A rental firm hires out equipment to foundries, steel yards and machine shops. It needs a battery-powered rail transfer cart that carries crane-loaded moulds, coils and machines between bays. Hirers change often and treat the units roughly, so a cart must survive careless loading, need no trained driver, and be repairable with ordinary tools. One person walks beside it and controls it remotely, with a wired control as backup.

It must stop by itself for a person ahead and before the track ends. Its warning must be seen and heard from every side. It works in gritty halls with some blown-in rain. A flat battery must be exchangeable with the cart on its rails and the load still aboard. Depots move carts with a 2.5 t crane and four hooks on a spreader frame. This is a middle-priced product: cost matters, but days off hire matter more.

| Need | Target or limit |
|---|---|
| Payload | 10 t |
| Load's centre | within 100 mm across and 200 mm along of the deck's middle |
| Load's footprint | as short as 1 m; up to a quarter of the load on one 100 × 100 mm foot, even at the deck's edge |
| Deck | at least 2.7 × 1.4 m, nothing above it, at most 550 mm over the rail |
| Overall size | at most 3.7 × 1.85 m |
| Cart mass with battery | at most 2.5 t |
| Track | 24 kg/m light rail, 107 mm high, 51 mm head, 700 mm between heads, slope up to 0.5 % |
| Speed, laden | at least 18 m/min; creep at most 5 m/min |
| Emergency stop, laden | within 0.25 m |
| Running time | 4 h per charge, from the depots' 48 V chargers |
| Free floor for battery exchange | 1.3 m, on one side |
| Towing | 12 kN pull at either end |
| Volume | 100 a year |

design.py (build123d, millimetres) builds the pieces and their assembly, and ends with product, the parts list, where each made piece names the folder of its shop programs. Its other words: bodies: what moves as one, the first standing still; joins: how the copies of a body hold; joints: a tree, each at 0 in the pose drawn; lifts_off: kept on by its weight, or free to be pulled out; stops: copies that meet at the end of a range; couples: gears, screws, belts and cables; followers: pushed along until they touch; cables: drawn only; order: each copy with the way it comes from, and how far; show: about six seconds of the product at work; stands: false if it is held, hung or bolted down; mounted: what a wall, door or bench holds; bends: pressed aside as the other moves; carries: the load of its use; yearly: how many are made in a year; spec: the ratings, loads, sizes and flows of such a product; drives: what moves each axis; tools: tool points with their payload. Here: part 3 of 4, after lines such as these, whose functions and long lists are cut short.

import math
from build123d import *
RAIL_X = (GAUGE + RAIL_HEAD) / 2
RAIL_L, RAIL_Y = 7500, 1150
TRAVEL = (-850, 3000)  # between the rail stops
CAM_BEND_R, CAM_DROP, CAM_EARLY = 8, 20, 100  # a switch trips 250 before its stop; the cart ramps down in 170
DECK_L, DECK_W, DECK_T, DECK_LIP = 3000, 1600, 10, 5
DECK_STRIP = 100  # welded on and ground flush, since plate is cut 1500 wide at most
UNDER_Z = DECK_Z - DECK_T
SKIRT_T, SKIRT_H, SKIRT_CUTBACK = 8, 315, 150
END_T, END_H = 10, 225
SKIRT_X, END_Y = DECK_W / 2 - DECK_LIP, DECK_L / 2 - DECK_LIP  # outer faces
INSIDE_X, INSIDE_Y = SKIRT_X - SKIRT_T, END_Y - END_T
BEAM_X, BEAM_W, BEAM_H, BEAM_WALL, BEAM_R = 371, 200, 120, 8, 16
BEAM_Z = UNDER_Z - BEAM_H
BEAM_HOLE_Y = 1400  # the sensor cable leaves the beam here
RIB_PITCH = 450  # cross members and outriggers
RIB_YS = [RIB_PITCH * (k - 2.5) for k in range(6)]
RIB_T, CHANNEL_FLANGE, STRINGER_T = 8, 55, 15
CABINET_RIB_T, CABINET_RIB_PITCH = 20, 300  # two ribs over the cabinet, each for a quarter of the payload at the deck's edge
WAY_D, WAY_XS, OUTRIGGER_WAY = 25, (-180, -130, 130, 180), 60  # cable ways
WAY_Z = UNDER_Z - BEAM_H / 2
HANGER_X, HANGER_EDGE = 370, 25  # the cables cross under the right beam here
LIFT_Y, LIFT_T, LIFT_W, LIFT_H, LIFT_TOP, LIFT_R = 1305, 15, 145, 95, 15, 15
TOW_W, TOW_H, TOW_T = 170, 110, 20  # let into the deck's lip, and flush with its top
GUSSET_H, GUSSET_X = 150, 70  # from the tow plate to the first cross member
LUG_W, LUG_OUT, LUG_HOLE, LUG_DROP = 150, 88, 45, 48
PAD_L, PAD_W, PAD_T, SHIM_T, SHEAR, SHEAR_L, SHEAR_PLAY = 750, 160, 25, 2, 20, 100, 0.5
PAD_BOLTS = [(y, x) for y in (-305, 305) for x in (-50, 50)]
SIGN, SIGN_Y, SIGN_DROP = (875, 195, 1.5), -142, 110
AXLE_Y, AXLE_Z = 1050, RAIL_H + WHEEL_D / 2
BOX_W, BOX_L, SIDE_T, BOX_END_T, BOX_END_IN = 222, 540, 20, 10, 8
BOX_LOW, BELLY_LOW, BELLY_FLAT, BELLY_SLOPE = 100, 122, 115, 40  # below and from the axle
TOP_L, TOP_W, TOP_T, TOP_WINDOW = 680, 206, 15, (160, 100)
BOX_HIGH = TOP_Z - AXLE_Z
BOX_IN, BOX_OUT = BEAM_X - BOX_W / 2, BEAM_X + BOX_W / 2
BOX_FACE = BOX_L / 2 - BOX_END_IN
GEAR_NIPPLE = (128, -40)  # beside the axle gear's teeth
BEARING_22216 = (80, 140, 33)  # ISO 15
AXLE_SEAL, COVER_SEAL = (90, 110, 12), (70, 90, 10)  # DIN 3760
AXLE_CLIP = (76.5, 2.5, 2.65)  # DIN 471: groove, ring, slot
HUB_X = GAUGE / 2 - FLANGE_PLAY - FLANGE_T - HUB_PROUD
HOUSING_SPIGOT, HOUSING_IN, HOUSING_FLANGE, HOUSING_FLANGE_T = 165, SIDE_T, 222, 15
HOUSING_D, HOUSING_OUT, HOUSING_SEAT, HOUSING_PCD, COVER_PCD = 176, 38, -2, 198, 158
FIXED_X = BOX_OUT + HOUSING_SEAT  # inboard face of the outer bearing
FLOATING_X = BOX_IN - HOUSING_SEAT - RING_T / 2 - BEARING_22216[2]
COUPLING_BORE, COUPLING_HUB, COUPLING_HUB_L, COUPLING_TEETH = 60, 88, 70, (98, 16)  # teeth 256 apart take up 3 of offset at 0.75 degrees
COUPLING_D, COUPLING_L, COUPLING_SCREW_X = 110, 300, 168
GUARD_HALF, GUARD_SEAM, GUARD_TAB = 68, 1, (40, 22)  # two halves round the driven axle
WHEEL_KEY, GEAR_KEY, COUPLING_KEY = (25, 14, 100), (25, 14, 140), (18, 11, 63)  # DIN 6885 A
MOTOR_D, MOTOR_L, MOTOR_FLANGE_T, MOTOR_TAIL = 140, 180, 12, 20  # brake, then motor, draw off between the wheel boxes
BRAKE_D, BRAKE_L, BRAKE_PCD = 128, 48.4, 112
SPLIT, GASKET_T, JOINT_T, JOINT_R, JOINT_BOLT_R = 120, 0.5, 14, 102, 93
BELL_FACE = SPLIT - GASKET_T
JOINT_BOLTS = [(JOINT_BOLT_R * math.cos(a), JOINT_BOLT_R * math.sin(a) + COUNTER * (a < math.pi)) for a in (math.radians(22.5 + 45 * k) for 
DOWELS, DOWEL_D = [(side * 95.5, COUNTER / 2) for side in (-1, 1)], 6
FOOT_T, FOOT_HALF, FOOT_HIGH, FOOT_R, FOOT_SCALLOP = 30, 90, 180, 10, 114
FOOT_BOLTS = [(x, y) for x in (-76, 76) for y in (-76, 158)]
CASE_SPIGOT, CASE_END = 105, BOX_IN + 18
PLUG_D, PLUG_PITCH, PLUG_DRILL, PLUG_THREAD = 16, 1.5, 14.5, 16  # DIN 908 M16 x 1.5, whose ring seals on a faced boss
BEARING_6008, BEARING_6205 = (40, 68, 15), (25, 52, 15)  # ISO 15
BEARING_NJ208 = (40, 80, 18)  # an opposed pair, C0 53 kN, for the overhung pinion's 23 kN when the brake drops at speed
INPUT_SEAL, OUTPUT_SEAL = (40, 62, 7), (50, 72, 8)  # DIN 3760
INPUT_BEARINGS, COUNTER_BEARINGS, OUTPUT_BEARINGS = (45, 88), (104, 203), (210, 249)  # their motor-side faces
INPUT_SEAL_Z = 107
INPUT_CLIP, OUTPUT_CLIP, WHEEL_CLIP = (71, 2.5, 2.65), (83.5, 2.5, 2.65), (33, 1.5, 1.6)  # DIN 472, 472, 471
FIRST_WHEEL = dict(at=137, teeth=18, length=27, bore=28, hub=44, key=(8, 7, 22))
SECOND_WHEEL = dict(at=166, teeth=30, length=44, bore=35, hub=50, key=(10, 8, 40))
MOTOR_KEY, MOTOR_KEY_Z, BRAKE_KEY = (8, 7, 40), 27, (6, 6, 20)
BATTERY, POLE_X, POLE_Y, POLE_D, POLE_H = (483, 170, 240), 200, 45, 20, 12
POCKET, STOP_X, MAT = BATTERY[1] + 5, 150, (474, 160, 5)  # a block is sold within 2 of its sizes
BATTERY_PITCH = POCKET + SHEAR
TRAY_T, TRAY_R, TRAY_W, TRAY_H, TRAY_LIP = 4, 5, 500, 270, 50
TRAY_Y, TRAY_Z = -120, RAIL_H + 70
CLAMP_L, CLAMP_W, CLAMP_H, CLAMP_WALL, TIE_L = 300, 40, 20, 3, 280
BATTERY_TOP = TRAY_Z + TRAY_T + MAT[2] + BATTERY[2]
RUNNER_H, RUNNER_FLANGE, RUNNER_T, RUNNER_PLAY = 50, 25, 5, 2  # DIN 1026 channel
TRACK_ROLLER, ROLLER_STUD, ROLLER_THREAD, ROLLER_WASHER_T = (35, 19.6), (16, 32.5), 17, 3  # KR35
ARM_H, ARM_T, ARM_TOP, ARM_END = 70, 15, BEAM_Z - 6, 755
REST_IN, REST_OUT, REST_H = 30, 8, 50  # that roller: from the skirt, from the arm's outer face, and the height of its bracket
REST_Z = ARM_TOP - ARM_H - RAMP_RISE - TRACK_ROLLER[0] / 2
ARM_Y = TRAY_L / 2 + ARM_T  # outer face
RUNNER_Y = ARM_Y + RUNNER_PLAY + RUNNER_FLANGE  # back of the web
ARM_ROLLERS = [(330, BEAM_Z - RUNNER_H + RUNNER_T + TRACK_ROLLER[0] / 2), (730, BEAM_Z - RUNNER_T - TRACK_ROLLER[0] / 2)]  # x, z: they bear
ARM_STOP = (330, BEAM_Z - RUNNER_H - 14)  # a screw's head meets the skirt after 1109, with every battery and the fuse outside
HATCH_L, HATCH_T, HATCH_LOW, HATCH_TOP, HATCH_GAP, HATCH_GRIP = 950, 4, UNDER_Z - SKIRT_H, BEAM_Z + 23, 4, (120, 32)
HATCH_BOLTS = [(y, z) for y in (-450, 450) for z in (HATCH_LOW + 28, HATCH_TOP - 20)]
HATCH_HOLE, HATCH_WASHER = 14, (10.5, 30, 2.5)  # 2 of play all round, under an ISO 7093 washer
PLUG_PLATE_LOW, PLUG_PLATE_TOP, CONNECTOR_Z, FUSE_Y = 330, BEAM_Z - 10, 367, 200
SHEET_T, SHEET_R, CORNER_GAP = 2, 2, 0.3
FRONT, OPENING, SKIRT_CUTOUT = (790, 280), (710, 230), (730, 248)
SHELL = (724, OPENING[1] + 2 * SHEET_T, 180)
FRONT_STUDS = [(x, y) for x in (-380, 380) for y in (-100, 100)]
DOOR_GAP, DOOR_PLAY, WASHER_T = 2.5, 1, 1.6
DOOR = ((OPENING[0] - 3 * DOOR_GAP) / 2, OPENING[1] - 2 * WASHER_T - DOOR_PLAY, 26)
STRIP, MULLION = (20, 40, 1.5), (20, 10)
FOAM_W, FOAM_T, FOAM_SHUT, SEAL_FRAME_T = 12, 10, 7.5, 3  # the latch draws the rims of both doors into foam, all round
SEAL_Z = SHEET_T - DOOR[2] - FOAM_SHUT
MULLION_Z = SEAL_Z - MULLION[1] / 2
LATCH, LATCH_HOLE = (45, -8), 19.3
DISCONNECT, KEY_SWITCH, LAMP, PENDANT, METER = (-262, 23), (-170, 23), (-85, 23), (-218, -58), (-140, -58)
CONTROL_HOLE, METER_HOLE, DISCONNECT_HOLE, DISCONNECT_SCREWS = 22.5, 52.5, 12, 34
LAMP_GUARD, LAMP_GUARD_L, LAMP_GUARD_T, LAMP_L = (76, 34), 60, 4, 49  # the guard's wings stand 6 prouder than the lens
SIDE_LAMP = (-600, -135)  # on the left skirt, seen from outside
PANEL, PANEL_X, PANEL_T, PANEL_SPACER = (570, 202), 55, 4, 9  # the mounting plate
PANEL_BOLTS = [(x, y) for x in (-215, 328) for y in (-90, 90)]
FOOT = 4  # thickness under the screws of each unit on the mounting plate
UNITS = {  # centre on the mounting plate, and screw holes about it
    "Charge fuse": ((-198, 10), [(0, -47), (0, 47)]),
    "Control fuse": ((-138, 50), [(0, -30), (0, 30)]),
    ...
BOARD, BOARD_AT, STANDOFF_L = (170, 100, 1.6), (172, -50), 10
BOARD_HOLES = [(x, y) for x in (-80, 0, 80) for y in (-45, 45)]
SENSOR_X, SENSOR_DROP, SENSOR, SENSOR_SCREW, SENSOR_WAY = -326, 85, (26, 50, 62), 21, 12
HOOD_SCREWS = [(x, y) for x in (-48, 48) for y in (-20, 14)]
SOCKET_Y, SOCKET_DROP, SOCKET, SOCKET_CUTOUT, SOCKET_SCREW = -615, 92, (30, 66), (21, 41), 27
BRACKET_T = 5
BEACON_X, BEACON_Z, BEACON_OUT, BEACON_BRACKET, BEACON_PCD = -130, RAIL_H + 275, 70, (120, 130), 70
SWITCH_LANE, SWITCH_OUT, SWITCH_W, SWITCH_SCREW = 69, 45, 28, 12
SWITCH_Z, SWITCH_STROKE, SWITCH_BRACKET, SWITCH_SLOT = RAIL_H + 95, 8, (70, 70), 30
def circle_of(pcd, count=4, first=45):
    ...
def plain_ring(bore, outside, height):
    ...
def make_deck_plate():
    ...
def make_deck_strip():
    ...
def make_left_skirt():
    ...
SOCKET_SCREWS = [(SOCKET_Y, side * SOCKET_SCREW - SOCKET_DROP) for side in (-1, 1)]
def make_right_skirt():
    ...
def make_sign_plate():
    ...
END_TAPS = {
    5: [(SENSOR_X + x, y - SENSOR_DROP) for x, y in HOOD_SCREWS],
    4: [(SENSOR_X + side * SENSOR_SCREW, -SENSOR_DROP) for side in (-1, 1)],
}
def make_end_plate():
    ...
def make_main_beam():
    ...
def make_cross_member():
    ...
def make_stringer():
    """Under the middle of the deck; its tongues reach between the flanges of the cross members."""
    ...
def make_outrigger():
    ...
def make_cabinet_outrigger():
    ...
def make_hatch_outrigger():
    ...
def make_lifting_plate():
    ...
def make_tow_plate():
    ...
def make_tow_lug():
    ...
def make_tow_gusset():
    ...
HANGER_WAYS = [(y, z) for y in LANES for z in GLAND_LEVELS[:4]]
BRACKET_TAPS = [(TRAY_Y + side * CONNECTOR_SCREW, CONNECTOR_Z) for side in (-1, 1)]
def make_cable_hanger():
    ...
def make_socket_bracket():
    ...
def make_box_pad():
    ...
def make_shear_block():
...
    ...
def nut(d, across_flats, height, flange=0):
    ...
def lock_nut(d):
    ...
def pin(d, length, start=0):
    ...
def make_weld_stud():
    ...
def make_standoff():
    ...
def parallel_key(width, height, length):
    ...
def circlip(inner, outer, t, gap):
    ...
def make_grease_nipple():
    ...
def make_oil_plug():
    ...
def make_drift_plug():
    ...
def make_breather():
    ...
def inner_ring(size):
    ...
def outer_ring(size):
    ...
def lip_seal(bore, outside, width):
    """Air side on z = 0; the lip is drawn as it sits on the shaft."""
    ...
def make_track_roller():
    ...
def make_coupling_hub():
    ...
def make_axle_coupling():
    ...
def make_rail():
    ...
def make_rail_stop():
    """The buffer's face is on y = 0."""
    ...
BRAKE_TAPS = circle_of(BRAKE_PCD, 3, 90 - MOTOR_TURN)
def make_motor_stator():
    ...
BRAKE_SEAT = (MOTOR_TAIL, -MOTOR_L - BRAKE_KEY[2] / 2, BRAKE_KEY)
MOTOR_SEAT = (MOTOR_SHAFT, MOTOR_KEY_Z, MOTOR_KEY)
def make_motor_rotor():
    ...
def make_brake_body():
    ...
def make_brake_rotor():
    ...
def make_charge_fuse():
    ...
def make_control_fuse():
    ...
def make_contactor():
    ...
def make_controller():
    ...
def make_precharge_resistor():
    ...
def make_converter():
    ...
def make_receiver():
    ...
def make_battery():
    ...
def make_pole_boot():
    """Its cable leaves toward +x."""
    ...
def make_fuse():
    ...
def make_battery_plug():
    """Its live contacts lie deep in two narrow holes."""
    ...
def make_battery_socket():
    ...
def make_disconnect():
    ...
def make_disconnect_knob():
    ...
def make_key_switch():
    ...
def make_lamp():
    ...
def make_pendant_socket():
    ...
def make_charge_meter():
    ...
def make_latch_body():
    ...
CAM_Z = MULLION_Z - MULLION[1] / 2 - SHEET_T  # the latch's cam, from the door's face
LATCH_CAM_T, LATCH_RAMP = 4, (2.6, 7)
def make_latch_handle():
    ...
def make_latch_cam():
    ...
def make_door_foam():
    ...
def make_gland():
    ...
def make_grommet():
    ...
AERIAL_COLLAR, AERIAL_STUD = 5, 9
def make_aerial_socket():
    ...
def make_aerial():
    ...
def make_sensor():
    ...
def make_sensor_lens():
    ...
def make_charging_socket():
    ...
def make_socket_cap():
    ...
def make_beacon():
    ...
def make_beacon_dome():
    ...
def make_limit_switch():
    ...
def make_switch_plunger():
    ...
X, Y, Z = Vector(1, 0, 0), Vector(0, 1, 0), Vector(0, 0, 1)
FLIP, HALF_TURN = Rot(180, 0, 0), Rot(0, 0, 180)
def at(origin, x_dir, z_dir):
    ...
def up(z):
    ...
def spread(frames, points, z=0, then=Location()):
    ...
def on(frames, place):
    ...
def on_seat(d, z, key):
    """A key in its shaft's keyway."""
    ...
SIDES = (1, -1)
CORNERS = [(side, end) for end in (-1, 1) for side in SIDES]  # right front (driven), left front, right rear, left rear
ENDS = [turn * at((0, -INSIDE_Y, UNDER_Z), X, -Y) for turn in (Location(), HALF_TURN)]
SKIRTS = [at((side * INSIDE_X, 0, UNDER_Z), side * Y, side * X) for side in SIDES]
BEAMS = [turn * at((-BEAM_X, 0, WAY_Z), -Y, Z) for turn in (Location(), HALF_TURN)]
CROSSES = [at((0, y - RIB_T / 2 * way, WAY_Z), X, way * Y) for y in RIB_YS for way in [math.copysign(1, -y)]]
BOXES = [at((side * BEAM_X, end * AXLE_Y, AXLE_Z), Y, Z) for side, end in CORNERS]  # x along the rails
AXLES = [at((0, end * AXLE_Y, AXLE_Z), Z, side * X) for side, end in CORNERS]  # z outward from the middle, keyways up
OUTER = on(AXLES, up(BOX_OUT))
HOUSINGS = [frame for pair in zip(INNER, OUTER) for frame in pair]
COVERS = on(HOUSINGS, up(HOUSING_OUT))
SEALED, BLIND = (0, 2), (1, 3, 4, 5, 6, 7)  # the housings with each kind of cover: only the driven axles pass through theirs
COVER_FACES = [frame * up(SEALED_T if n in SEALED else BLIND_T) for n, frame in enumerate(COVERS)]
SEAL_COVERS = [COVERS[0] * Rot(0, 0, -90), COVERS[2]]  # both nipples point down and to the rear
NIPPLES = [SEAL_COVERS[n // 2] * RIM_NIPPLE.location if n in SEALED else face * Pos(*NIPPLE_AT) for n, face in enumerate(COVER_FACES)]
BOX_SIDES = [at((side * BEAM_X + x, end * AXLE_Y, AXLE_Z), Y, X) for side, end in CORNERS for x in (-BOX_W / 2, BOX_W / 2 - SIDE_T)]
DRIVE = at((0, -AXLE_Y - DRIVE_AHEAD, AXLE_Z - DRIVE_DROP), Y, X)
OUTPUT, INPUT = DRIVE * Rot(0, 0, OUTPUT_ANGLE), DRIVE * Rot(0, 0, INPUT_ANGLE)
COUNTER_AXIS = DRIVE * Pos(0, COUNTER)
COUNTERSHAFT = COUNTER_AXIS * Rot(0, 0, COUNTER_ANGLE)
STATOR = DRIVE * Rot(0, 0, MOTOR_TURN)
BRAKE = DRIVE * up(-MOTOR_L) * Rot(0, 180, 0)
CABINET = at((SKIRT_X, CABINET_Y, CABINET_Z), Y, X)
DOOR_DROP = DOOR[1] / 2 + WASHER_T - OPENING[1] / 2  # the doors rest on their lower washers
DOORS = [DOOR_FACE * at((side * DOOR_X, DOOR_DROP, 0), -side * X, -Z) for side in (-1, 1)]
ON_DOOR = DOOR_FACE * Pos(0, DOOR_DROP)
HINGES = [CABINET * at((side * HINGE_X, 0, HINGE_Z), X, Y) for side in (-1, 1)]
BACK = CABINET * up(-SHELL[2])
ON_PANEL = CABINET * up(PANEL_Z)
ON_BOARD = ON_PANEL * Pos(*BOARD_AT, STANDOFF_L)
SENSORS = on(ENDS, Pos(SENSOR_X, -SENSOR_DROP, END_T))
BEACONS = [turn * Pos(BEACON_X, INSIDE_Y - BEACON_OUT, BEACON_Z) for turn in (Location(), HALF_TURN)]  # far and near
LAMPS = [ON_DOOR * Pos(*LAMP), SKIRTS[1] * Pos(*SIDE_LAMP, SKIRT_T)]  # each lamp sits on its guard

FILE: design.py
SWITCH_ENDS = [Pos(-BEAM_X, end * (AXLE_Y - BOX_FACE), SWITCH_Z) * turn for end, turn in ((-1, Location()), (1, HALF_TURN))]
SWITCHES = on(SWITCH_ENDS, Pos(SWITCH_LANE, SWITCH_OUT))  # each has a lane and a cam of its own
LIMIT_ENDS = {"far": 1, "near": -1}  # the end of the track at which each switch meets its cam; it rides at the cart's trailing end
LIMITS = dict(zip(LIMIT_ENDS, SWITCHES))
HANGER = at((HANGER_X, 0, 0), Y, X)
PAN_AT = Pos(0, -AXLE_Y, AXLE_Z)
TRAY = Pos(0, TRAY_Y, TRAY_Z)
HATCH = at((-SKIRT_X, TRAY_Y, 0), -Y, -X)
PLUG_PLATE = at((TRAY_W / 2, TRAY_Y, 0), Y, X)
BATTERY_YS = [TRAY_Y + BATTERY_PITCH * (k - 1.5) for k in range(4)]
POLE_YS = [y + side * POLE_Y for y in BATTERY_YS for side in (-1, 1)]  # from the bank's minus to its plus


def on_arms(places):
    """Frames on the outer faces of the drawer's arms."""
    return [at((x, TRAY_Y + end * ARM_Y, z), X, end * Y) for end in (-1, 1) for x, z in places]


RESTS = [at((REST_IN - INSIDE_X, TRAY_Y + end * (ARM_Y + REST_OUT), REST_Z), X, -end * Y) for end in (-1, 1)]
ROLLERS = [*on_arms(ARM_ROLLERS), *RESTS]


def rib(side, y, t):
    return at((side * (BEAM_X + BEAM_W / 2), y + side * t / 2, UNDER_Z), side * X, -side * Y)


CABINET_BAY = (1, RIB_YS[4])
CABINET_RIBS = [(1, CABINET_BAY[1] + end * CABINET_RIB_PITCH / 2) for end in (-1, 1)]
HATCH_RIBS = [(-1, y) for y in RIB_YS[2:4]]
OUTRIGGERS = [(side, y) for side in SIDES for y in RIB_YS if (side, y) not in (CABINET_BAY, *HATCH_RIBS)]

PLACES = {
    "Rail": [Pos(side * RAIL_X, RAIL_Y) for side in SIDES],
    "Rail stop": [Pos(side * RAIL_X, end * (AXLE_Y + BOX_FACE) + TRAVEL[end > 0]) * Rot(0, 0, 90 - 90 * end) for side, end in CORNERS],
    "Track cam": [Pos(0, TRAVEL[end > 0] - end * CAM_EARLY, -SWITCH_Z) * Pos(LIMITS[name].position) * Rot(0, 0, 90 - 90 * end) for name, end in LIMIT_ENDS.items()],
    # frame
    "Deck plate": [at((DECK_STRIP / 2, 0, UNDER_Z), Y, Z)],
    "Deck strip": [at(((DECK_STRIP - DECK_W) / 2, 0, UNDER_Z), Y, Z)],
    "Right skirt": SKIRTS[:1],
    "Left skirt": SKIRTS[1:],
    "Sign plate": on(SKIRTS[:1], Pos(SIGN_Y, -SIGN_DROP, SKIRT_T)),
    "End plate": ENDS,
    "Main beam": BEAMS,
    "Cross member": CROSSES,
    "Stringer": [at((-STRINGER_T / 2, y + RIB_PITCH / 2, UNDER_Z), Y, X) for y in RIB_YS[:-1]],
    "Outrigger": [rib(side, y, RIB_T) for side, y in OUTRIGGERS],
    "Cabinet outrigger": [rib(side, y, CABINET_RIB_T) for side, y in CABINET_RIBS],
    "Hatch outrigger": [rib(side, y, RIB_T) for side, y in HATCH_RIBS],
    "Lifting plate": [rib(side, end * LIFT_Y, LIFT_T) for side, end in CORNERS],
    "Tow plate": on(ENDS, Pos(0, DECK_T - TOW_H / 2, END_T)),
    "Tow lug": on(ENDS, at((0, DECK_T - LUG_DROP, END_T + TOW_T), X, -Y)),
    "Tow gusset": spread(ENDS, [(side * GUSSET_X - RIB_T / 2, 0) for side in SIDES], 0, at((0, 0, 0), -Z, X)),
    "Box pad": on(BOXES, up(BEAM_Z - PAD_T - AXLE_Z)),
    "Shear block": spread(BOXES, [(end * (TOP_L / 2 + SHEAR / 2 + SHEAR_PLAY), 0) for end in (-1, 1)], BEAM_Z - PAD_T - SHEAR - AXLE_Z, Rot(0, 0, 90)),
    "Runner": [at((0, TRAY_Y + end * RUNNER_Y, BEAM_Z - RUNNER_H / 2), X, -end * Y) for end in (-1, 1)],
    "Roller bracket": on(RESTS, up(-ARM_T)),
    "Beacon bracket": BEACONS,
    "Cable hanger": [HANGER],
    "Socket bracket": [HANGER],
    # wheel boxes
    "Drive side": BOX_SIDES[:1],
    "Box side": BOX_SIDES[1:],
    "Box end": [box * at((end * (BOX_FACE - BOX_END_T), 0, (BOX_HIGH - BOX_LOW) / 2), Y, end * X) for box in BOXES for end in (-1, 1)],
    "Box top": on(BOXES, up(BOX_HIGH)),
    "Box partition": [PAN_AT * at((PARTITION_X, 0, 0), Y, X)],
    "Pan lug": spread([PAN_AT], PAN_LUGS, -BOX_LOW),
    "Shim": on(BOXES, up(BOX_HIGH + TOP_T)),
    "Box washer": spread(BOXES, PAD_BOLTS, BOX_HIGH, FLIP),
    "Box bolt": spread(BOXES, PAD_BOLTS, BOX_HIGH - 3, FLIP),
    "Switch bracket": on(SWITCH_ENDS, at((SWITCH_LANE + SWITCH_W / 2, 0, 0), Y, X)),
    # wheelsets
    "Geared half axle": AXLES[:1],
    "Half axle": AXLES[1:2],
    "Stub axle": AXLES[2:],
    "Wheel": on(AXLES, up(HUB_X)),
    "Axle gear": on(AXLES[:1], up(HUB_X - AXLE_GEAR["length"])),
    "Gear key": on(AXLES[:1], on_seat(*GEAR_SEAT)),
    "Wheel key": on(AXLES[1:], on_seat(*WHEEL_SEAT)),
    "Coupling key": on(AXLES[:2], on_seat(*COUPLING_SEAT)),
    "Axle coupling": AXLES[:1],
    "Coupling hub": AXLES[:2],
    "Coupling screw": on(AXLES[:2], at((COUPLING_HUB / 2, 0, COUPLING_SCREW_X), Z, X)),
    "Bearing housing": HOUSINGS,
    "Housing screw": spread(HOUSINGS, circle_of(HOUSING_PCD), HOUSING_FLANGE_T),

    "Axle seal": on(HOUSINGS, up(SEAL_SEAT) * FLIP),  # lip outward: it keeps grit out, and lifts to let spent grease pass
    "Wheel bearing inner": [axle * up(x) for axle in AXLES for x in (FLOATING_X, FIXED_X)],
    "Wheel bearing outer": [axle * up(x) for axle in AXLES for x in (FLOATING_X, FIXED_X)],
    "Axle circlip": [axle * up(x) for axle in AXLES for x in (FLOATING_X - AXLE_CLIP[1], AXLE_GROOVES[1])],
    "Locating ring": on(OUTER, up(HOUSING_SEAT + BEARING_22216[2])),
    "Seal cover": SEAL_COVERS,
    "Blind cover": [COVERS[n] for n in BLIND],
    "Cover seal": on(SEAL_COVERS, up(COVER_SEAL_Z + COVER_SEAL[2]) * FLIP),
    "Seal cover bolt": [bolt * up(SHEET_T * (k % 2 == 0)) for k, bolt in enumerate(spread([COVER_FACES[n] for n in SEALED], circle_of(COVER_PCD, first=0)))],
    "Blind cover bolt": spread([COVER_FACES[n] for n in BLIND], circle_of(COVER_PCD, first=0)),
    "Grease nipple": [*NIPPLES, BOX_SIDES[0] * Pos(*GEAR_NIPPLE) * FLIP],
    "Axle guard": [at((0, -AXLE_Y, AXLE_Z + side * GUARD_HALF), Y, -side * Z) for side in SIDES],
    "Gear pan": [PAN_AT],
    "Inner cheek": [PAN_AT * at((PAN_IN, 0, 0), Y, X)],
    "Outer cheek": [PAN_AT * at((PAN_OUT - SHEET_T, 0, 0), Y, X)],
    "Pan end": [PAN_AT * at(((PAN_IN + PAN_OUT) / 2, end * TUB_END, (TUB_TOP - BOX_LOW) / 2), X, -end * Y) for end in (-1, 1)],
    "Pan gasket": [PAN_AT],
    "Pan bolt": spread([PAN_AT], PAN_HOLES, -BOX_LOW - SHEET_T, FLIP),
    # reducer, motor and brake
    "Gear case": [DRIVE],
    "Motor bell": [DRIVE],
    "Case gasket": [DRIVE * up(BELL_FACE)],
    "Case dowel": spread([DRIVE], DOWELS, SPLIT - 12),
    "Case bolt": spread([DRIVE], JOINT_BOLTS, BELL_FACE - JOINT_T, FLIP),
    "Foot bolt": spread([DRIVE], FOOT_BOLTS, BOX_IN - FOOT_T, FLIP),
    "Oil plug": [DRIVE * face.location for face in PLUG_FACES[:2]],
    "Breather": [DRIVE * PLUG_FACES[2].location],
    "Drift plug": [COUNTER_AXIS * up(BOX_IN - 2)],
    "Input shaft": [INPUT],
    "Input bearing inner": [DRIVE * up(z) for z in INPUT_BEARINGS],
    "Input bearing outer": [DRIVE * up(z) for z in INPUT_BEARINGS],
    "Input circlip": [DRIVE * up(INPUT_BEARINGS[0] - INPUT_CLIP[1])],
    "Input seal": [DRIVE * up(INPUT_SEAL_Z)],
    "Countershaft": [COUNTERSHAFT],
    "Counter bearing inner": [COUNTER_AXIS * up(z) for z in COUNTER_BEARINGS],
    "Counter bearing outer": [COUNTER_AXIS * up(z) for z in COUNTER_BEARINGS],
    "Counter spacer": [COUNTER_AXIS * up(COUNTER_BEARINGS[0] + BEARING_6205[2])],
    "First wheel": [COUNTERSHAFT * up(FIRST_WHEEL["at"])],
    "First key": [COUNTERSHAFT * on_seat(*wheel_seat(FIRST_WHEEL))],
    "Output shaft": [OUTPUT],
    "Output bearing inner": [DRIVE * up(z) for z in OUTPUT_BEARINGS],
    "Output bearing outer": [DRIVE * up(z) for z in OUTPUT_BEARINGS],
    "Output spacer": [DRIVE * up(OUTPUT_BEARINGS[0] + BEARING_NJ208[2])],
    "Output circlip": [DRIVE * up(OUTPUT_BEARINGS[0] - OUTPUT_CLIP[1])],
    "Output seal": [DRIVE * up(CASE_END - 1) * FLIP],
    "Second wheel": [OUTPUT * up(SECOND_WHEEL["at"])],
    "Second key": [OUTPUT * on_seat(*wheel_seat(SECOND_WHEEL))],
    "Wheel circlip": [DRIVE * up(SECOND_WHEEL["at"] - WHEEL_CLIP[1])],
    "Motor stator": [STATOR],
    "Motor rotor": [INPUT],
    "Motor key": [INPUT * on_seat(*MOTOR_SEAT)],
    "Motor screw": spread([DRIVE], MOTOR_BOLTS, -MOTOR_FLANGE_T, FLIP),
    "Brake body": [BRAKE],
    "Brake rotor": [INPUT * up(-MOTOR_L) * FLIP],
    "Brake key": [INPUT * on_seat(*BRAKE_SEAT)],
    "Brake screw": spread([BRAKE], circle_of(BRAKE_PCD, 3, 90), BRAKE_L),
    # battery drawer
    "Battery tray": [TRAY],
    "Tray arm": [at((0, TRAY_Y + y, 0), X, -Y) for y in (ARM_T - ARM_Y, ARM_Y)],
    "Track roller": ROLLERS,
    "Roller washer": on(ROLLERS, up(-ARM_T) * FLIP),
    "Roller nut": on(ROLLERS, up(-ARM_T - ROLLER_WASHER_T) * FLIP),
    "Drawer stop": on_arms([ARM_STOP]),
    "Battery hatch": [HATCH],
    "Hatch washer": spread([HATCH], HATCH_BOLTS, HATCH_T),
    "Hatch bolt": spread([HATCH], HATCH_BOLTS, HATCH_T + HATCH_WASHER[2]),
    "Plug plate": [PLUG_PLATE],
    "Fuse": [PLUG_PLATE * Pos(FUSE_Y, CONNECTOR_Z, RIB_T)],
    "Fuse screw": spread([PLUG_PLATE], PLUG_PLATE_TAPS[4], RIB_T + FOOT),
    "Battery plug": [PLUG_PLATE * Pos(0, CONNECTOR_Z, RIB_T)],
    "Battery socket": [HANGER * Pos(TRAY_Y, CONNECTOR_Z) * FLIP],
    "Connector screw": [*spread([PLUG_PLATE], PLUG_PLATE_TAPS[5], RIB_T + FOOT), *spread([HANGER], BRACKET_TAPS, -FOOT, FLIP)],
    "Battery stop": spread([TRAY], [(side * STOP_X, k * BATTERY_PITCH) for k in (-1, 0, 1) for side in SIDES], TRAY_T),
    "Battery mat": [Pos(0, y, TRAY_Z + TRAY_T) for y in BATTERY_YS],
    "Battery": [Pos(0, y, BATTERY_TOP - BATTERY[2]) for y in BATTERY_YS],
    "Pole boot": [at((POLE_X, y, BATTERY_TOP), way, Z) for y, way in zip(POLE_YS, [X, *[Y, -Y] * 3, X])],
    "Battery clamp": [at((x, TRAY_Y + y, BATTERY_TOP), Y, Z) for x, y in TIE_HOLES],
    "Tie rod": spread([TRAY], TIE_HOLES, TIE_L - 14),
    "Tie nut": [*spread([TRAY], TIE_HOLES, 0, FLIP), *spread([Pos(0, TRAY_Y, BATTERY_TOP)], TIE_HOLES, CLAMP_WALL)],
    # cabinet
    "Cabinet shell": [BACK],
    "Seal frame": [CABINET * up(SEAL_Z - SEAL_FRAME_T) * turn for turn in (Location(), HALF_TURN)],
    "Cabinet frame": [CABINET],
    "Weld stud": spread([CABINET], FRONT_STUDS, 0, FLIP),
    "Plate bolt": spread([BACK], PANEL_BOLTS, 0, FLIP),
    "Stud nut": [*spread([CABINET], FRONT_STUDS, -SKIRT_T, FLIP), *spread([ON_PANEL], PANEL_BOLTS)],
    "Plate spacer": spread([BACK], PANEL_BOLTS, SHEET_T),
    "Mounting plate": [ON_PANEL * up(-PANEL_T)],
    **{name: [ON_PANEL * Pos(*centre)] for name, (centre, _) in UNITS.items()},
    "Unit screw": spread([ON_PANEL], PANEL_TAPS[4], FOOT),
    "Standoff": spread([ON_PANEL], PANEL_TAPS[3]),
    "Relay board": [ON_BOARD],
    "Board screw": spread([ON_BOARD], BOARD_HOLES, BOARD[2]),
    "Gland": spread([BACK], GLANDS, 0, FLIP),
    "Aerial socket": [BACK * AERIAL_HOLE.location],
    "Aerial": [BACK * AERIAL_HOLE.location * up(AERIAL_COLLAR)],
    "Gland nut": [*spread([BACK], GLANDS, SHEET_T), BACK * AERIAL_HOLE.location * up(-SHEET_T) * FLIP],
    "Mullion": [CABINET * at((0, 0, MULLION_Z), X, Y)],
    "Door foam": [CABINET * up(SEAL_Z)],
    "Post screw": [CABINET * at((x, end * SHELL[1] / 2, z), X, end * Y) for x, z in SHELL_WALL_HOLES for end in (-1, 1)],
    "Control door": DOORS[:1],
    "Access door": DOORS[1:],
    "Door strip": [ON_DOOR * up(-DOOR[2] - STRIP[2])],
    "Hinge rod": HINGES,
    "Hinge washer": [hinge * up(z) for hinge in HINGES for z in (-OPENING[1] / 2, DOOR_DROP + DOOR[1] / 2)],
    "Latch body": [ON_DOOR * Pos(*LATCH)],
    "Latch nut": [ON_DOOR * Pos(*LATCH, -SHEET_T) * FLIP],
    "Latch handle": [ON_DOOR * Pos(*LATCH)],
    "Latch cam": [ON_DOOR * Pos(*LATCH)],
    "Disconnect": [ON_DOOR * Pos(*DISCONNECT)],
    "Disconnect knob": [ON_DOOR * Pos(*DISCONNECT)],
    "Disconnect screw": spread([ON_DOOR], DISCONNECT_BOLTS),
    "Key switch": [ON_DOOR * Pos(*KEY_SWITCH)],
    "Lamp": on(LAMPS, up(LAMP_GUARD_T)),
    "Lamp guard": LAMPS,
    "Pendant socket": [ON_DOOR * Pos(*PENDANT)],
    "Control nut": [*spread([ON_DOOR], [KEY_SWITCH, LAMP, PENDANT], -SHEET_T, FLIP), SKIRTS[1] * Pos(*SIDE_LAMP) * FLIP],
    "Charge meter": [ON_DOOR * Pos(*METER)],
    "Meter nut": spread([ON_DOOR], [METER], -SHEET_T, FLIP),
    # sensors and fittings
    "Sensor": SENSORS,
    "Sensor lens": on(SENSORS, Pos(0, -12, SENSOR[2])),
    "Sensor screw": spread(ENDS, END_TAPS[4], END_T + 3),
    "Sensor hood": SENSORS,
    "Hood screw": spread(SENSORS, HOOD_SCREWS, SHEET_T),
    "Charging socket": [SKIRTS[0] * Pos(SOCKET_Y, -SOCKET_DROP, SKIRT_T)],
    "Socket cap": [SKIRTS[0] * Pos(SOCKET_Y, -SOCKET_DROP, SKIRT_T)],
    "Socket screw": spread(SKIRTS[:1], SOCKET_SCREWS, SKIRT_T + 3),
    "Beacon": BEACONS,
    "Beacon dome": BEACONS,
    "Beacon screw": spread(BEACONS, circle_of(BEACON_PCD, 3, 90), BRACKET_T),
    "Limit switch": SWITCHES,
    "Switch plunger": SWITCHES,
    "Switch screw": [switch * at((-SWITCH_W / 2, side * SWITCH_SCREW, 0), Y, -X) for switch in SWITCHES for side in SIDES],
    "Switch nut": [switch * at((SWITCH_W / 2 + BRACKET_T, side * SWITCH_SCREW, 0), Y, X) for switch in SWITCHES for side in SIDES],
    "Grommet": [
        *spread(CROSSES, [(x, 0) for x in WAY_XS]),
        *on(BEAMS, at((BEAM_HOLE_Y, BEAM_W / 2, 0), X, -Y)),
        *spread([HANGER], HANGER_WAYS),
        *[rib(1, y, RIB_T) * Pos(OUTRIGGER_WAY, WAY_Z - UNDER_Z) for y in RIB_YS[2:4]],
        *spread([PLUG_PLATE], PLUG_PLATE_WAYS),
    ],
}


def placed(name, piece):
    return [place * piece for place in PLACES[name]]


if __name__ == "__main__":
    assembly = Compound(children=[
        *placed("Rail", make_rail()),  # Rail
        *placed("Rail stop", make_rail_stop()),  # Rail stop
        *placed("Track cam", make_track_cam()),  # Track cam
        *placed("Deck plate", make_deck_plate()),  # Deck plate
        *placed("Deck strip", make_deck_strip()),  # Deck strip
        *placed("Right skirt", make_right_skirt()),  # Right skirt
        *placed("Left skirt", make_left_skirt()),  # Left skirt
        *placed("Sign plate", make_sign_plate()),  # Sign plate
        *placed("End plate", make_end_plate()),  # End plate
        *placed("Main beam", make_main_beam()),  # Main beam
        *placed("Cross member", make_cross_member()),  # Cross member
        *placed("Stringer", make_stringer()),  # Stringer
        *placed("Outrigger", make_outrigger()),  # Outrigger
        *placed("Cabinet outrigger", make_cabinet_outrigger()),  # Cabinet outrigger
        *placed("Hatch outrigger", make_hatch_outrigger()),  # Hatch outrigger
        *placed("Lifting plate", make_lifting_plate()),  # Lifting plate
        *placed("Tow plate", make_tow_plate()),  # Tow plate
        *placed("Tow lug", make_tow_lug()),  # Tow lug
        *placed("Tow gusset", make_tow_gusset()),  # Tow gusset
        *placed("Box pad", make_box_pad()),  # Box pad
        *placed("Shear block", make_shear_block()),  # Shear block
        *placed("Runner", make_runner()),  # Runner
        *placed("Roller bracket", make_roller_bracket()),  # Roller bracket
        *placed("Beacon bracket", make_beacon_bracket()),  # Beacon bracket
        *placed("Cable hanger", make_cable_hanger()),  # Cable hanger
        *placed("Socket bracket", make_socket_bracket()),  # Socket bracket
        *placed("Drive side", make_drive_side()),  # Drive side
        *placed("Box side", make_box_side()),  # Box side
        *placed("Box end", make_box_end()),  # Box end
        *placed("Box top", make_box_top()),  # Box top
        *placed("Box partition", make_box_partition()),  # Box partition
        *placed("Pan lug", make_pan_lug()),  # Pan lug
        *placed("Shim", make_shim()),  # Shim
        *placed("Box washer", plain_ring(21, 37, 3)),  # Box washer
        *placed("Box bolt", hex_bolt(20, 40)),  # Box bolt
        *placed("Switch bracket", make_switch_bracket()),  # Switch bracket
        *placed("Geared half axle", make_geared_half_axle()),  # Geared half axle
        *placed("Half axle", make_half_axle()),  # Half axle
        *placed("Stub axle", make_stub_axle()),  # Stub axle
        *placed("Wheel", make_wheel()),  # Wheel
        *placed("Axle gear", make_axle_gear()),  # Axle gear
        *placed("Gear key", parallel_key(*GEAR_KEY)),  # Gear key
        *placed("Wheel key", parallel_key(*WHEEL_KEY)),  # Wheel key
        *placed("Coupling key", parallel_key(*COUPLING_KEY)),  # Coupling key
        *placed("Axle coupling", make_axle_coupling()),  # Axle coupling
        *placed("Coupling hub", make_coupling_hub()),  # Coupling hub
        *placed("Coupling screw", set_screw(10, 10)),  # Coupling screw
        *placed("Bearing housing", make_bearing_housing()),  # Bearing housing
        *placed("Housing screw", cap_screw(12, 30)),  # Housing screw
        *placed("Axle seal", lip_seal(*AXLE_SEAL)),  # Axle seal
        *placed("Wheel bearing inner", inner_ring(BEARING_22216)),  # Wheel bearing inner
        *placed("Wheel bearing outer", outer_ring(BEARING_22216)),  # Wheel bearing outer
        *placed("Axle circlip", circlip(AXLE_CLIP[0], 91, AXLE_CLIP[1], 9)),  # Axle circlip
        *placed("Locating ring", make_locating_ring()),  # Locating ring
        *placed("Seal cover", make_seal_cover()),  # Seal cover
        *placed("Blind cover", make_blind_cover()),  # Blind cover
        *placed("Cover seal", lip_seal(*COVER_SEAL)),  # Cover seal
        *placed("Seal cover bolt", hex_bolt(8, 30)),  # Seal cover bolt
        *placed("Blind cover bolt", hex_bolt(8, 25)),  # Blind cover bolt
        *placed("Grease nipple", make_grease_nipple()),  # Grease nipple
        *placed("Axle guard", make_axle_guard()),  # Axle guard
        *placed("Gear pan", make_gear_pan()),  # Gear pan
        *placed("Inner cheek", make_inner_cheek()),  # Inner cheek
        *placed("Outer cheek", make_outer_cheek()),  # Outer cheek
        *placed("Pan end", make_pan_end()),  # Pan end
        *placed("Pan gasket", make_pan_gasket()),  # Pan gasket
        *placed("Pan bolt", hex_bolt(6, 12)),  # Pan bolt
        *placed("Gear case", make_gear_case()),  # Gear case
        *placed("Motor bell", make_motor_bell()),  # Motor bell
        *placed("Case gasket", make_case_gasket()),  # Case gasket
        *placed("Case dowel", pin(DOWEL_D, 24)),  # Case dowel
        *placed("Case bolt", hex_bolt(8, 25)),  # Case bolt
        *placed("Foot bolt", hex_bolt(10, 45)),  # Foot bolt
        *placed("Oil plug", make_oil_plug()),  # Oil plug
        *placed("Breather", make_breather()),  # Breather
        *placed("Drift plug", make_drift_plug()),  # Drift plug
        *placed("Input shaft", make_input_shaft()),  # Input shaft
        *placed("Input bearing inner", inner_ring(BEARING_6008)),  # Input bearing inner
        *placed("Input bearing outer", outer_ring(BEARING_6008)),  # Input bearing outer
        *placed("Input circlip", circlip(59, *INPUT_CLIP[:2], 9)),  # Input circlip
        *placed("Input seal", lip_seal(*INPUT_SEAL)),  # Input seal
        *placed("Countershaft", make_countershaft()),  # Countershaft
        *placed("Counter bearing inner", inner_ring(BEARING_6205)),  # Counter bearing inner
        *placed("Counter bearing outer", outer_ring(BEARING_6205)),  # Counter bearing outer
        *placed("Counter spacer", make_counter_spacer()),  # Counter spacer
        *placed("First wheel", make_first_wheel()),  # First wheel
        *placed("First key", parallel_key(*FIRST_WHEEL["key"])),  # First key
        *placed("Output shaft", make_output_shaft()),  # Output shaft
        *placed("Output bearing inner", inner_ring(BEARING_NJ208)),  # Output bearing inner
        *placed("Output bearing outer", outer_ring(BEARING_NJ208)),  # Output bearing outer
        *placed("Output spacer", make_output_spacer()),  # Output spacer
        *placed("Output circlip", circlip(69.5, *OUTPUT_CLIP[:2], 10)),  # Output circlip
        *placed("Output seal", lip_seal(*OUTPUT_SEAL)),  # Output seal
        *placed("Second wheel", make_second_wheel()),  # Second wheel
        *placed("Second key", parallel_key(*SECOND_WHEEL["key"])),  # Second key
        *placed("Wheel circlip", circlip(WHEEL_CLIP[0], 41, WHEEL_CLIP[1], 5)),  # Wheel circlip
        *placed("Motor stator", make_motor_stator()),  # Motor stator
        *placed("Motor rotor", make_motor_rotor()),  # Motor rotor
        *placed("Motor key", parallel_key(*MOTOR_KEY)),  # Motor key
        *placed("Motor screw", cap_screw(10, 30)),  # Motor screw
        *placed("Brake body", make_brake_body()),  # Brake body
        *placed("Brake rotor", make_brake_rotor()),  # Brake rotor
        *placed("Brake key", parallel_key(*BRAKE_KEY)),  # Brake key
        *placed("Brake screw", hex_bolt(6, 60)),  # Brake screw
        *placed("Battery tray", make_battery_tray()),  # Battery tray
        *placed("Tray arm", make_tray_arm()),  # Tray arm
        *placed("Track roller", make_track_roller()),  # Track roller
        *placed("Roller washer", plain_ring(17, 30, ROLLER_WASHER_T)),  # Roller washer
        *placed("Roller nut", nut(ROLLER_STUD[0], 24, 13)),  # Roller nut
        *placed("Drawer stop", cap_screw(10, 10)),  # Drawer stop
        *placed("Battery hatch", make_battery_hatch()),  # Battery hatch
        *placed("Hatch washer", plain_ring(*HATCH_WASHER)),  # Hatch washer
        *placed("Hatch bolt", hex_bolt(10, 16)),  # Hatch bolt
        *placed("Plug plate", make_plug_plate()),  # Plug plate
        *placed("Fuse", make_fuse()),  # Fuse
        *placed("Fuse screw", pan_screw(4, 10)),  # Fuse screw
        *placed("Battery plug", make_battery_plug()),  # Battery plug
        *placed("Battery socket", make_battery_socket()),  # Battery socket
        *placed("Connector screw", pan_screw(5, 12)),  # Connector screw
        *placed("Battery stop", make_shear_block()),  # Battery stop
        *placed("Battery mat", make_battery_mat()),  # Battery mat
        *placed("Battery", make_battery()),  # Battery
        *placed("Pole boot", make_pole_boot()),  # Pole boot
        *placed("Battery clamp", make_battery_clamp()),  # Battery clamp
        *placed("Tie rod", pin(10, TIE_L, -TIE_L)),  # Tie rod
        *placed("Tie nut", lock_nut(10)),  # Tie nut
        *placed("Cabinet shell", make_cabinet_shell()),  # Cabinet shell
        *placed("Seal frame", make_seal_frame()),  # Seal frame
        *placed("Cabinet frame", make_cabinet_frame()),  # Cabinet frame
        *placed("Weld stud", make_weld_stud()),  # Weld stud
        *placed("Plate bolt", hex_bolt(6, 25)),  # Plate bolt
        *placed("Stud nut", nut(6, 10, 6, 14.2)),  # Stud nut
        *placed("Plate spacer", plain_ring(8, 14, PANEL_SPACER)),  # Plate spacer
        *placed("Mounting plate", make_mounting_plate()),  # Mounting plate
        *placed("Charge fuse", make_charge_fuse()),  # Charge fuse
        *placed("Control fuse", make_control_fuse()),  # Control fuse
        *placed("Contactor", make_contactor()),  # Contactor
        *placed("Controller", make_controller()),  # Controller
        *placed("Precharge resistor", make_precharge_resistor()),  # Precharge resistor
        *placed("Converter", make_converter()),  # Converter
        *placed("Receiver", make_receiver()),  # Receiver
        *placed("Unit screw", pan_screw(4, 8)),  # Unit screw
        *placed("Standoff", make_standoff()),  # Standoff
        *placed("Relay board", make_relay_board()),  # Relay board
        *placed("Board screw", pan_screw(3, 6)),  # Board screw
        *placed("Gland", make_gland()),  # Gland
        *placed("Aerial socket", make_aerial_socket()),  # Aerial socket
        *placed("Aerial", make_aerial()),  # Aerial
        *placed("Gland nut", nut(20, 26, 6)),  # Gland nut
        *placed("Mullion", make_mullion()),  # Mullion
        *placed("Door foam", make_door_foam()),  # Door foam
        *placed("Post screw", pan_screw(5, 12)),  # Post screw
        *placed("Control door", make_control_door()),  # Control door
        *placed("Access door", make_access_door()),  # Access door
        *placed("Door strip", make_door_strip()),  # Door strip
        *placed("Hinge rod", make_hinge_rod()),  # Hinge rod
        *placed("Hinge washer", plain_ring(8.4, 16, WASHER_T)),  # Hinge washer
        *placed("Latch body", make_latch_body()),  # Latch body
        *placed("Latch nut", nut(19, 24, 4)),  # Latch nut
        *placed("Latch handle", make_latch_handle()),  # Latch handle
        *placed("Latch cam", make_latch_cam()),  # Latch cam
        *placed("Disconnect", make_disconnect()),  # Disconnect
        *placed("Disconnect knob", make_disconnect_knob()),  # Disconnect knob
        *placed("Disconnect screw", pan_screw(5, 10)),  # Disconnect screw
        *placed("Key switch", make_key_switch()),  # Key switch
        *placed("Lamp", make_lamp()),  # Lamp
        *placed("Lamp guard", make_lamp_guard()),  # Lamp guard
        *placed("Pendant socket", make_pendant_socket()),  # Pendant socket
        *placed("Control nut", plain_ring(22, 29, 5)),  # Control nut
        *placed("Charge meter", make_charge_meter()),  # Charge meter
        *placed("Meter nut", plain_ring(52, 62, 8)),  # Meter nut
        *placed("Sensor", make_sensor()),  # Sensor
        *placed("Sensor lens", make_sensor_lens()),  # Sensor lens
        *placed("Sensor screw", pan_screw(4, 10)),  # Sensor screw
        *placed("Sensor hood", make_sensor_hood()),  # Sensor hood
        *placed("Hood screw", pan_screw(5, 10)),  # Hood screw
        *placed("Charging socket", make_charging_socket()),  # Charging socket
        *placed("Socket cap", make_socket_cap()),  # Socket cap
        *placed("Socket screw", pan_screw(4, 10)),  # Socket screw
        *placed("Beacon", make_beacon()),  # Beacon
        *placed("Beacon dome", make_beacon_dome()),  # Beacon dome
        *placed("Beacon screw", cap_screw(5, 16)),  # Beacon screw
        *placed("Limit switch", make_limit_switch()),  # Limit switch
        *placed("Switch plunger", make_switch_plunger()),  # Switch plunger
        *placed("Switch screw", cap_screw(5, 40)),  # Switch screw
        *placed("Switch nut", lock_nut(5)),  # Switch nut
        *placed("Grommet", make_grommet()),  # Grommet
    ])


# ---------------------------------------------------------------- the product
def each(name, *numbers):
    """Names of those copies, or of all."""
    return [f"{name}-{n}" for n in numbers or range(1, len(PLACES[name]) + 1)]


def every(*names):
    return [copy for name in names for copy in each(name)]


def share(name, k, of=4):
    """The copies that belong to the k-th of so many corners, housings or ends."""
    count = len(PLACES[name]) // of
    return each(name)[k * count:(k + 1) * count]


def place_of(copy):
    name, _, number = copy.rpartition("-")
    return PLACES[name][int(number) - 1]


def point(frame, x=0, y=0, z=0):
    return (frame * Pos(x, y, z)).position


def numbers(vector):
    return [round(v, 3) + 0.0 for v in vector]


def own(copy, way=Z):
    """A direction of that copy, in the product."""
    return point(place_of(copy), *way) - place_of(copy).position


def put(copies, way, travel):
    return {"put": copies if isinstance(copies, list) else [copies], "from": numbers(way), "travel": travel}


def along(copies, travel, way=Z):
    """Steps that bring copies in along one of their own axes."""
    steps = {}
    for copy in copies:
        steps.setdefault(tuple(numbers(own(copy, way))), []).append(copy)
    return [put(same, direction, travel) for direction, same in steps.items()]


def by_path(copy, *moves):
    return {"put": [copy], "path": [numbers(move) for move in moves]}


def first(*copies):
    return {"put": list(copies)}


def group(name, *steps):
    return {"group": name, "steps": list(steps)}


def made(name, material, finish):
    return {name: {"folder": name.lower().replace(" ", "_"), "material": material, "finish": finish}}


def bought(name, material, finish, grams, *threads, **words):
    return {"bought": name, "material": material, "finish": finish, "grams": grams, **({"threads": list(threads)} if threads else {}), **words}

def thread(male, d, pitch, start, end, x=0, y=0):
    return {"male": male, "d": d, "pitch": pitch, "from": [x, y, start], "to": [x, y, end]}


def key(size):
    return bought("parallel key DIN6885 A {} x {} x {}, steel C45".format(*size), "steel C45", "steel", round(math.prod(size) * 0.0074))


def seal(size, grams):
    return bought("rotary shaft seal {} x {} x {}, type A, nbr".format(*size), "rubber NBR", "black rubber", grams)


def bearing(name, sold_as, grams):
    return {f"{name} {ring}": bought(sold_as, "bearing steel 100Cr6", "steel", grams / 2) for ring in ("inner", "outer")}


def clip(name, grams):
    return bought(name, "spring steel", "blackened steel", grams)


S235, S355, DC01, C45 = "mild steel S235", "structural steel S355", "steel DC01", "steel C45"
CRMO, CASE_STEEL = "alloy steel 42CrMo4", "case-hardening steel 16MnCr5"
YELLOW, GREY, GREEN, BLUE, BLACK = "#f2e61e paint", "#555f68 paint", "#2c5236 paint", "#4f86f0 paint", "#202224 paint"
MADE = [
    (S235, YELLOW, ["Deck plate", "Deck strip", "Right skirt", "Left skirt", "Cross member", "Outrigger", "Hatch outrigger", "Tow gusset", "Box pad", "Shear block"]),
    (S235, YELLOW, ["Roller bracket", "Beacon bracket", "Cable hanger", "Socket bracket", "Track cam", "Battery hatch", "Tray arm", "Plug plate", "Battery tray", "Lamp guard"]),
    (DC01, YELLOW, ["Sign plate"]),
    (S355, YELLOW, ["Main beam", "End plate", "Stringer", "Cabinet outrigger", "Lifting plate", "Tow plate", "Tow lug", "Runner"]),
    (S355, GREY, ["Drive side", "Box side", "Box end", "Box top"]),
    (S235, GREY, ["Switch bracket", "Box partition", "Pan lug", "Battery clamp"]),
    (DC01, GREY, ["Axle guard", "Gear pan", "Inner cheek", "Outer cheek", "Pan end"]),
    (DC01, "zinc steel", ["Shim", "Mounting plate"]),
    (C45, "steel", ["Geared half axle", "Half axle", "Stub axle", "Counter spacer", "Output spacer"]),
    (C45, GREY, ["Seal cover", "Blind cover"]),
    (S235, "steel", ["Locating ring"]),
    (CRMO, BLACK, ["Wheel"]),
    (CRMO, "steel", ["Axle gear"]),
    ("ductile iron", GREY, ["Bearing housing"]),
    ("cast iron", GREEN, ["Gear case", "Motor bell"]),
    (CASE_STEEL, "steel", ["Input shaft", "Countershaft", "Output shaft", "First wheel", "Second wheel"]),
    ("card", "grey card", ["Case gasket"]),
    ("rubber EPDM", "black rubber", ["Battery mat"]),
    (DC01, BLUE, ["Cabinet shell", "Seal frame", "Cabinet frame", "Control door", "Access door", "Door strip"]),
    (DC01, "#4a55d8 paint", ["Sensor hood"]),
    (S235, BLUE, ["Mullion"]),
    ("stainless steel 303", "stainless steel", ["Hinge rod"]),
    ("FR4", "green", ["Relay board"]),
]
STANDARD = {  # bolts are class 8.8; those in tapped holes under the deck go in with medium thread locker
    "Box washer": "ISO7089 M20", "Box bolt": "ISO4017 M20x40", "Coupling screw": "ISO4026 M10x10", "Housing screw": "ISO4762 M12x30",
    "Seal cover bolt": "ISO4017 M8x30", "Blind cover bolt": "ISO4017 M8x25", "Case dowel": "ISO2338 6x24", "Case bolt": "ISO4017 M8x25",
    "Foot bolt": "ISO4017 M10x45", "Motor screw": "ISO4762 M10x30", "Brake screw": "ISO4017 M6x60", "Hatch bolt": "ISO4017 M10x16", "Roller washer": "ISO7089 M16",
    "Drawer stop": "ISO4762 M10x10", "Fuse screw": "ISO7045 M4x10", "Connector screw": "ISO7045 M5x12",
    "Plate bolt": "ISO4017 M6x25", "Pan bolt": "ISO4017 M6x12", "Tie rod": f"ROD M10x{TIE_L}", "Tie nut": "ISO7040 M10", "Unit screw": "ISO7045 M4x8", "Board screw": "ISO7045 M3x6",
    "Post screw": "ISO7045 M5x12", "Hinge washer": "NYLON M8", "Disconnect screw": "ISO7045 M5x10",
    "Sensor screw": "ISO7045 M4x10", "Hood screw": "ISO7045 M5x10", "Socket screw": "ISO7045 M4x10", "Beacon screw": "ISO4762 M5x16",
    "Switch screw": "ISO4762 M5x40", "Switch nut": "ISO7040 M5", "Counter bearing inner": "BEARING 6205", "Counter bearing outer": "BEARING 6205",
}
MOTOR = "brushless DC motor 48 V 1.5 kW 1500 rpm 40 A, with Hall sensors, flange FF165 and brake shaft"
CONTROLLER = "four-quadrant brushless motor controller 48 V 150 A, limited to 60 A, with ramps, two speeds, a 24 V 2 A brake output, and a contactor output with precharge and weld checks"
COUPLING_UNIT = "double-engagement gear coupling 2300 N m with spacer sleeve, bores 60, grease-packed"
CHARGING_UNIT = "panel charging socket 2 poles 50 A, with a rubber cap, and a pilot switch that the plug opens"
BRAKE_UNIT = "spring-applied brake 16 N m, 24 V 30 W, bore 20, with hand release"
DISCONNECT_UNIT = "emergency stop battery disconnect switch 80 V 125 A, red mushroom, with 1 NC auxiliary contact"
LATCH_UNIT = "quarter-turn cabinet latch with flat handle, barrel 19, cam 45"
SENSOR_UNIT = "photoelectric obstacle sensor 24 V 1 W, 3 m, relay output"
BEACON_UNIT = "flashing LED beacon with sounder 24 V 6 W"
LIMIT_UNIT = "limit switch with sprung roller plunger, 1 NC, 24 V 5 A, IP67"
M22 = thread(True, 22, 1.5, 0, -20)
PIECES = {
    **{name: entry for material, finish, names in MADE for piece in names for name, entry in made(piece, material, finish).items()},
    "Battery stop": made("Shear block", S235, YELLOW)["Shear block"],
    **{name: {"bought": size} for name, size in STANDARD.items()},
    "Rail": bought("light rail 24 kg/m, GB/T 11264, 7.5 m", C45, "#6b625b steel", 183500),
    "Rail stop": bought("clamp-on rail stop 30 kN with cellular buffer 100 x 100, for 24 kg/m rail", "cast steel", "#555f68 paint", 18000),
    "Gear key": key(GEAR_KEY), "Wheel key": key(WHEEL_KEY), "Coupling key": key(COUPLING_KEY),
    "First key": key(FIRST_WHEEL["key"]), "Second key": key(SECOND_WHEEL["key"]), "Motor key": key(MOTOR_KEY), "Brake key": key(BRAKE_KEY),
    "Axle seal": seal(AXLE_SEAL, 83), "Cover seal": seal(COVER_SEAL, 55), "Input seal": seal(INPUT_SEAL, 24), "Output seal": seal(OUTPUT_SEAL, 33),
    **bearing("Wheel bearing", "spherical roller bearing 22216, 80 x 140 x 33, 243 kN", 2100),
    **bearing("Input bearing", "ball bearing 6008-2RS, 40 x 68 x 15", 190),
    **bearing("Output bearing", "cylindrical roller bearing NJ208, 40 x 80 x 18, 53 kN", 380),
    "Axle circlip": clip("shaft circlip DIN 471 80 x 2.5, groove 76.5 x 2.65", 28),
    "Wheel circlip": clip("shaft circlip DIN 471 35 x 1.5, groove 33 x 1.6", 4),
    "Input circlip": clip("bore circlip DIN 472 68 x 2.5, groove 71 x 2.65", 18),
    "Output circlip": clip("bore circlip DIN 472 80 x 2.5, groove 83.5 x 2.65", 24),
    "Grease nipple": bought("cone-head grease nipple M6 x 1, hexagon 7", "zinc steel", "zinc steel", 3, thread(True, 6, 1, 0, -5.5)),
    "Axle coupling": bought(COUPLING_UNIT, C45, "blackened steel", 7500),
    "Coupling hub": bought(COUPLING_UNIT, C45, "blackened steel", 1900, {"male": False, "d": 10, "pitch": 1.5, "from": [COUPLING_HUB / 2, 0, COUPLING_SCREW_X], "to": [COUPLING_BORE / 2, 0, COUPLING_SCREW_X]}),
    "Oil plug": bought("screw plug DIN908 M16x1.5 with sealing ring, hexagon socket 8", S235, "zinc steel", 22, thread(True, PLUG_D, PLUG_PITCH, 0, -12)),
    "Drift plug": bought("taper screw plug DIN906 M16x1.5, steel, hexagon socket 8", S235, "blackened steel", 12, thread(True, PLUG_D, PLUG_PITCH, 0, -10)),
    "Breather": bought("gearbox breather plug M16x1.5", "brass C360", "brass", 35, thread(True, PLUG_D, PLUG_PITCH, 0, -10)),
    "Motor stator": bought(MOTOR, S235, BLACK, 9500, *[thread(False, 6, 1, -MOTOR_L, 15 - MOTOR_L, x, y) for x, y in BRAKE_TAPS]),
    "Motor rotor": bought(MOTOR, C45, "steel", 3900),
    "Brake body": bought(BRAKE_UNIT, S235, "#4c4c58 paint", 2500),
    "Brake rotor": bought(BRAKE_UNIT, S235, "blackened steel", 255),
    "Battery": bought("sealed lead-acid battery 12 V 150 Ah", "ABS", "dark grey plastic", 44500),
    "Pole boot": bought("push-on insulating boot for a 20 battery post and a 16 mm2 cable", "rubber EPDM", "black rubber", 10),
    "Track roller": bought("stud track roller KR35, sealed, 35 x 18, stud M16 x 1.5", "bearing steel 100Cr6", "steel", 164, thread(True, 16, 1.5, ROLLER_THREAD - ROLLER_STUD[1], -ROLLER_STUD[1])),
    "Roller nut": bought("hex nut M16x1.5, 24 across flats, class 8", S235, "zinc steel", 31, thread(False, 16, 1.5, 0, 13)),
    "Hatch washer": bought("large or penny washer ISO7093 M10, 30 x 2.5, zinc steel", S235, "zinc steel", 12),
    "Battery plug": bought("blind-mate battery plug 2 poles 125 A, finger-safe", "PA6-GF30 V0", "red plastic", 240),
    "Battery socket": bought("blind-mate battery socket 2 poles 125 A, floating 3 each way", "PA6-GF30 V0", "red plastic", 220),
    "Weld stud": bought("weld stud M6 x 20, ISO 13918 PT, steel 4.8, copper plated", S235, "copper", 4, thread(True, 6, 1, 2, 20)),
    "Stud nut": bought("serrated flange nut M6, class 8, zinc plated, DIN 6923", S235, "zinc steel", 4, thread(False, 6, 1, 0, 6)),
    "Plate spacer": bought("round spacer 14 x 9, bore 8, aluminium", "aluminium 6061-T6", "aluminium", 3),
    "Standoff": bought("brass board standoff M3, 10 high, with a stud of 6", "brass C360", "brass", 2, thread(True, 3, 0.5, 0, -6), thread(False, 3, 0.5, STANDOFF_L, STANDOFF_L - 7)),
    "Fuse": bought("ANL fuse 80 A 80 V in its covered holder", "PA6-GF30 V0", "black plastic", 170),
    "Charge fuse": bought("ANL fuse 35 A 80 V in its holder", "PA6-GF30 V0", "black plastic", 150),
    "Control fuse": bought("blade fuse 5 A 58 V in its holder", "PA6-GF30 V0", "black plastic", 30),
    "Contactor": bought("main contactor 48 V 100 A, coil 24 V 10 W, with 1 NC auxiliary contact", "PA6-GF30 V0", "black plastic", 400),
    "Controller": bought(CONTROLLER, "aluminium A380", "aluminium", 1700),
    "Precharge resistor": bought("aluminium-housed wirewound resistor 47 ohm 75 W", "aluminium 6063-T6", "aluminium", 90),
    "Converter": bought("DC converter 48 V to 24 V 5 A, fused input", "aluminium A380", "aluminium", 300),
    "Receiver": bought("industrial radio receiver 24 V, 3 relay outputs and a monitored stop relay", "PA6-GF30", "orange plastic", 500),
    "Gland": bought("cable gland M20 x 1.5, nylon, IP68", "PA6", "light grey plastic", 13, thread(True, 20, 1.5, 0, -9)),
    "Aerial socket": bought("bulkhead aerial mount M20 x 1.5, for an M8 stud", "brass C360", "chrome", 35, thread(True, 20, 1.5, 0, -9), thread(False, 8, 1.25, AERIAL_COLLAR, AERIAL_COLLAR - AERIAL_STUD - 2)),
    "Aerial": bought("433 MHz flexible stub aerial, M8 stud", "PA6", "black plastic", 25, thread(True, 8, 1.25, 0, -AERIAL_STUD)),
    "Gland nut": bought("hex lock nut M20x1.5, 26 across flats", "PA6", "light grey plastic", 2, thread(False, 20, 1.5, 0, 6)),
    "Grommet": bought("rubber grommet for a 25 hole in 8 plate, bore 18", "rubber", "black rubber", 5),
    "Pan gasket": bought("self-adhesive oil-resistant closed-cell NBR foam strip 15 x 3, 25 kPa at 25 %", "foam", "black foam", 5),
    "Door foam": bought("self-adhesive soft closed-cell EPDM foam strip 12 x 10, 25 kPa at 25 %", "foam", "black foam", 25),
    "Latch body": bought(LATCH_UNIT, "zinc", "chrome", 70, thread(True, 19, 1, 0, -28)),
    "Latch nut": bought("hex lock nut M19x1, 24 across flats", S235, "zinc steel", 6, thread(False, 19, 1, 0, 4)),
    "Latch handle": bought(LATCH_UNIT, "zinc", "chrome", 70, thread(True, 8, 1.25, CAM_Z, CAM_Z - LATCH_CAM_T - 1)),
    "Latch cam": bought(LATCH_UNIT, S235, "zinc steel", 20, thread(False, 8, 1.25, CAM_Z, CAM_Z - LATCH_CAM_T)),
    "Disconnect": bought(DISCONNECT_UNIT, "PA6-GF30 V0", "black plastic", 420, thread(True, 10, 1.5, 10, 24), *[thread(False, 5, 0.8, -SHEET_T, -SHEET_T - 8, side * DISCONNECT_SCREWS) for side in SIDES]),
    "Disconnect knob": bought(DISCONNECT_UNIT, "PA6", "red plastic", 40, thread(False, 10, 1.5, 10, 24)),
    "Key switch": bought("panel key switch 22 mm, 2 positions, 1 NO, 48 V 6 A", "PA6", "black plastic", 58, M22),
    "Lamp": bought("flashing LED warning lamp with buzzer, 24 V 2.4 W, red, dome 56, for a 22 mm hole, with terminals to pass the supply on", "PC", "red plastic", 70, M22),
    "Pendant socket": bought("circular panel socket 22 mm, 6 pins, with a bridging cap", "zinc", "black plastic", 30, M22),
    "Control nut": bought("ring nut M22x1.5 for panel controls", "PA6", "black plastic", 2, thread(False, 22, 1.5, 0, 5)),
    "Charge meter": bought("battery charge meter 52 mm, 48 V", "ABS", "black plastic", 80, thread(True, 52, 2, 0, -20)),
    "Meter nut": bought("ring nut M52x2 for panel meters", "PA6", "black plastic", 8, thread(False, 52, 2, 0, 8)),
    "Sensor": bought(SENSOR_UNIT, "ABS", "black plastic", 110),
    "Sensor lens": bought(SENSOR_UNIT, "PC", "red plastic", 3),
    "Charging socket": bought(CHARGING_UNIT, "PC", "black plastic", 70),
    "Socket cap": bought(CHARGING_UNIT, "rubber", "black rubber", 6),
    "Beacon": bought(BEACON_UNIT, "ABS", "white plastic", 320, *[thread(False, 5, 0.8, 0, -12, x, y) for x, y in circle_of(BEACON_PCD, 3, 90)]),
    "Beacon dome": bought(BEACON_UNIT, "PC", "red plastic", 90),
    "Limit switch": bought(LIMIT_UNIT, "zinc", "blue plastic", 170),
    "Switch plunger": bought(LIMIT_UNIT, "stainless steel 304", "steel", 40),
}

# ---------------------------------------------------------------- bodies and joins
HALF_AXLES = every("Geared half axle", "Half axle", "Stub axle")
WHEEL_KEYS = every("Gear key", "Wheel key")
SIDE_PLATES = every("Drive side", "Box side")
RIBS = {
    copy: side
    for name, places in (("Outrigger", OUTRIGGERS), ("Cabinet outrigger", CABINET_RIBS), ("Hatch outrigger", HATCH_RIBS), ("Lifting plate", CORNERS))
    for copy, (side, _) in zip(each(name), places)
}
BEAM_AT, SKIRT_AT = {-1: "Main beam-1", 1: "Main beam-2"}, {-1: "Left skirt-1", 1: "Right skirt-1"}
DECK = "Deck plate-1"
TUB_WALLS = every("Inner cheek", "Outer cheek", "Pan end")


def turning(k):
    """What turns with the k-th wheel."""
    return [HALF_AXLES[k], WHEEL_KEYS[k], *[copy for name in ("Wheel", "Wheel bearing inner", "Axle circlip") for copy in share(name, k)]]
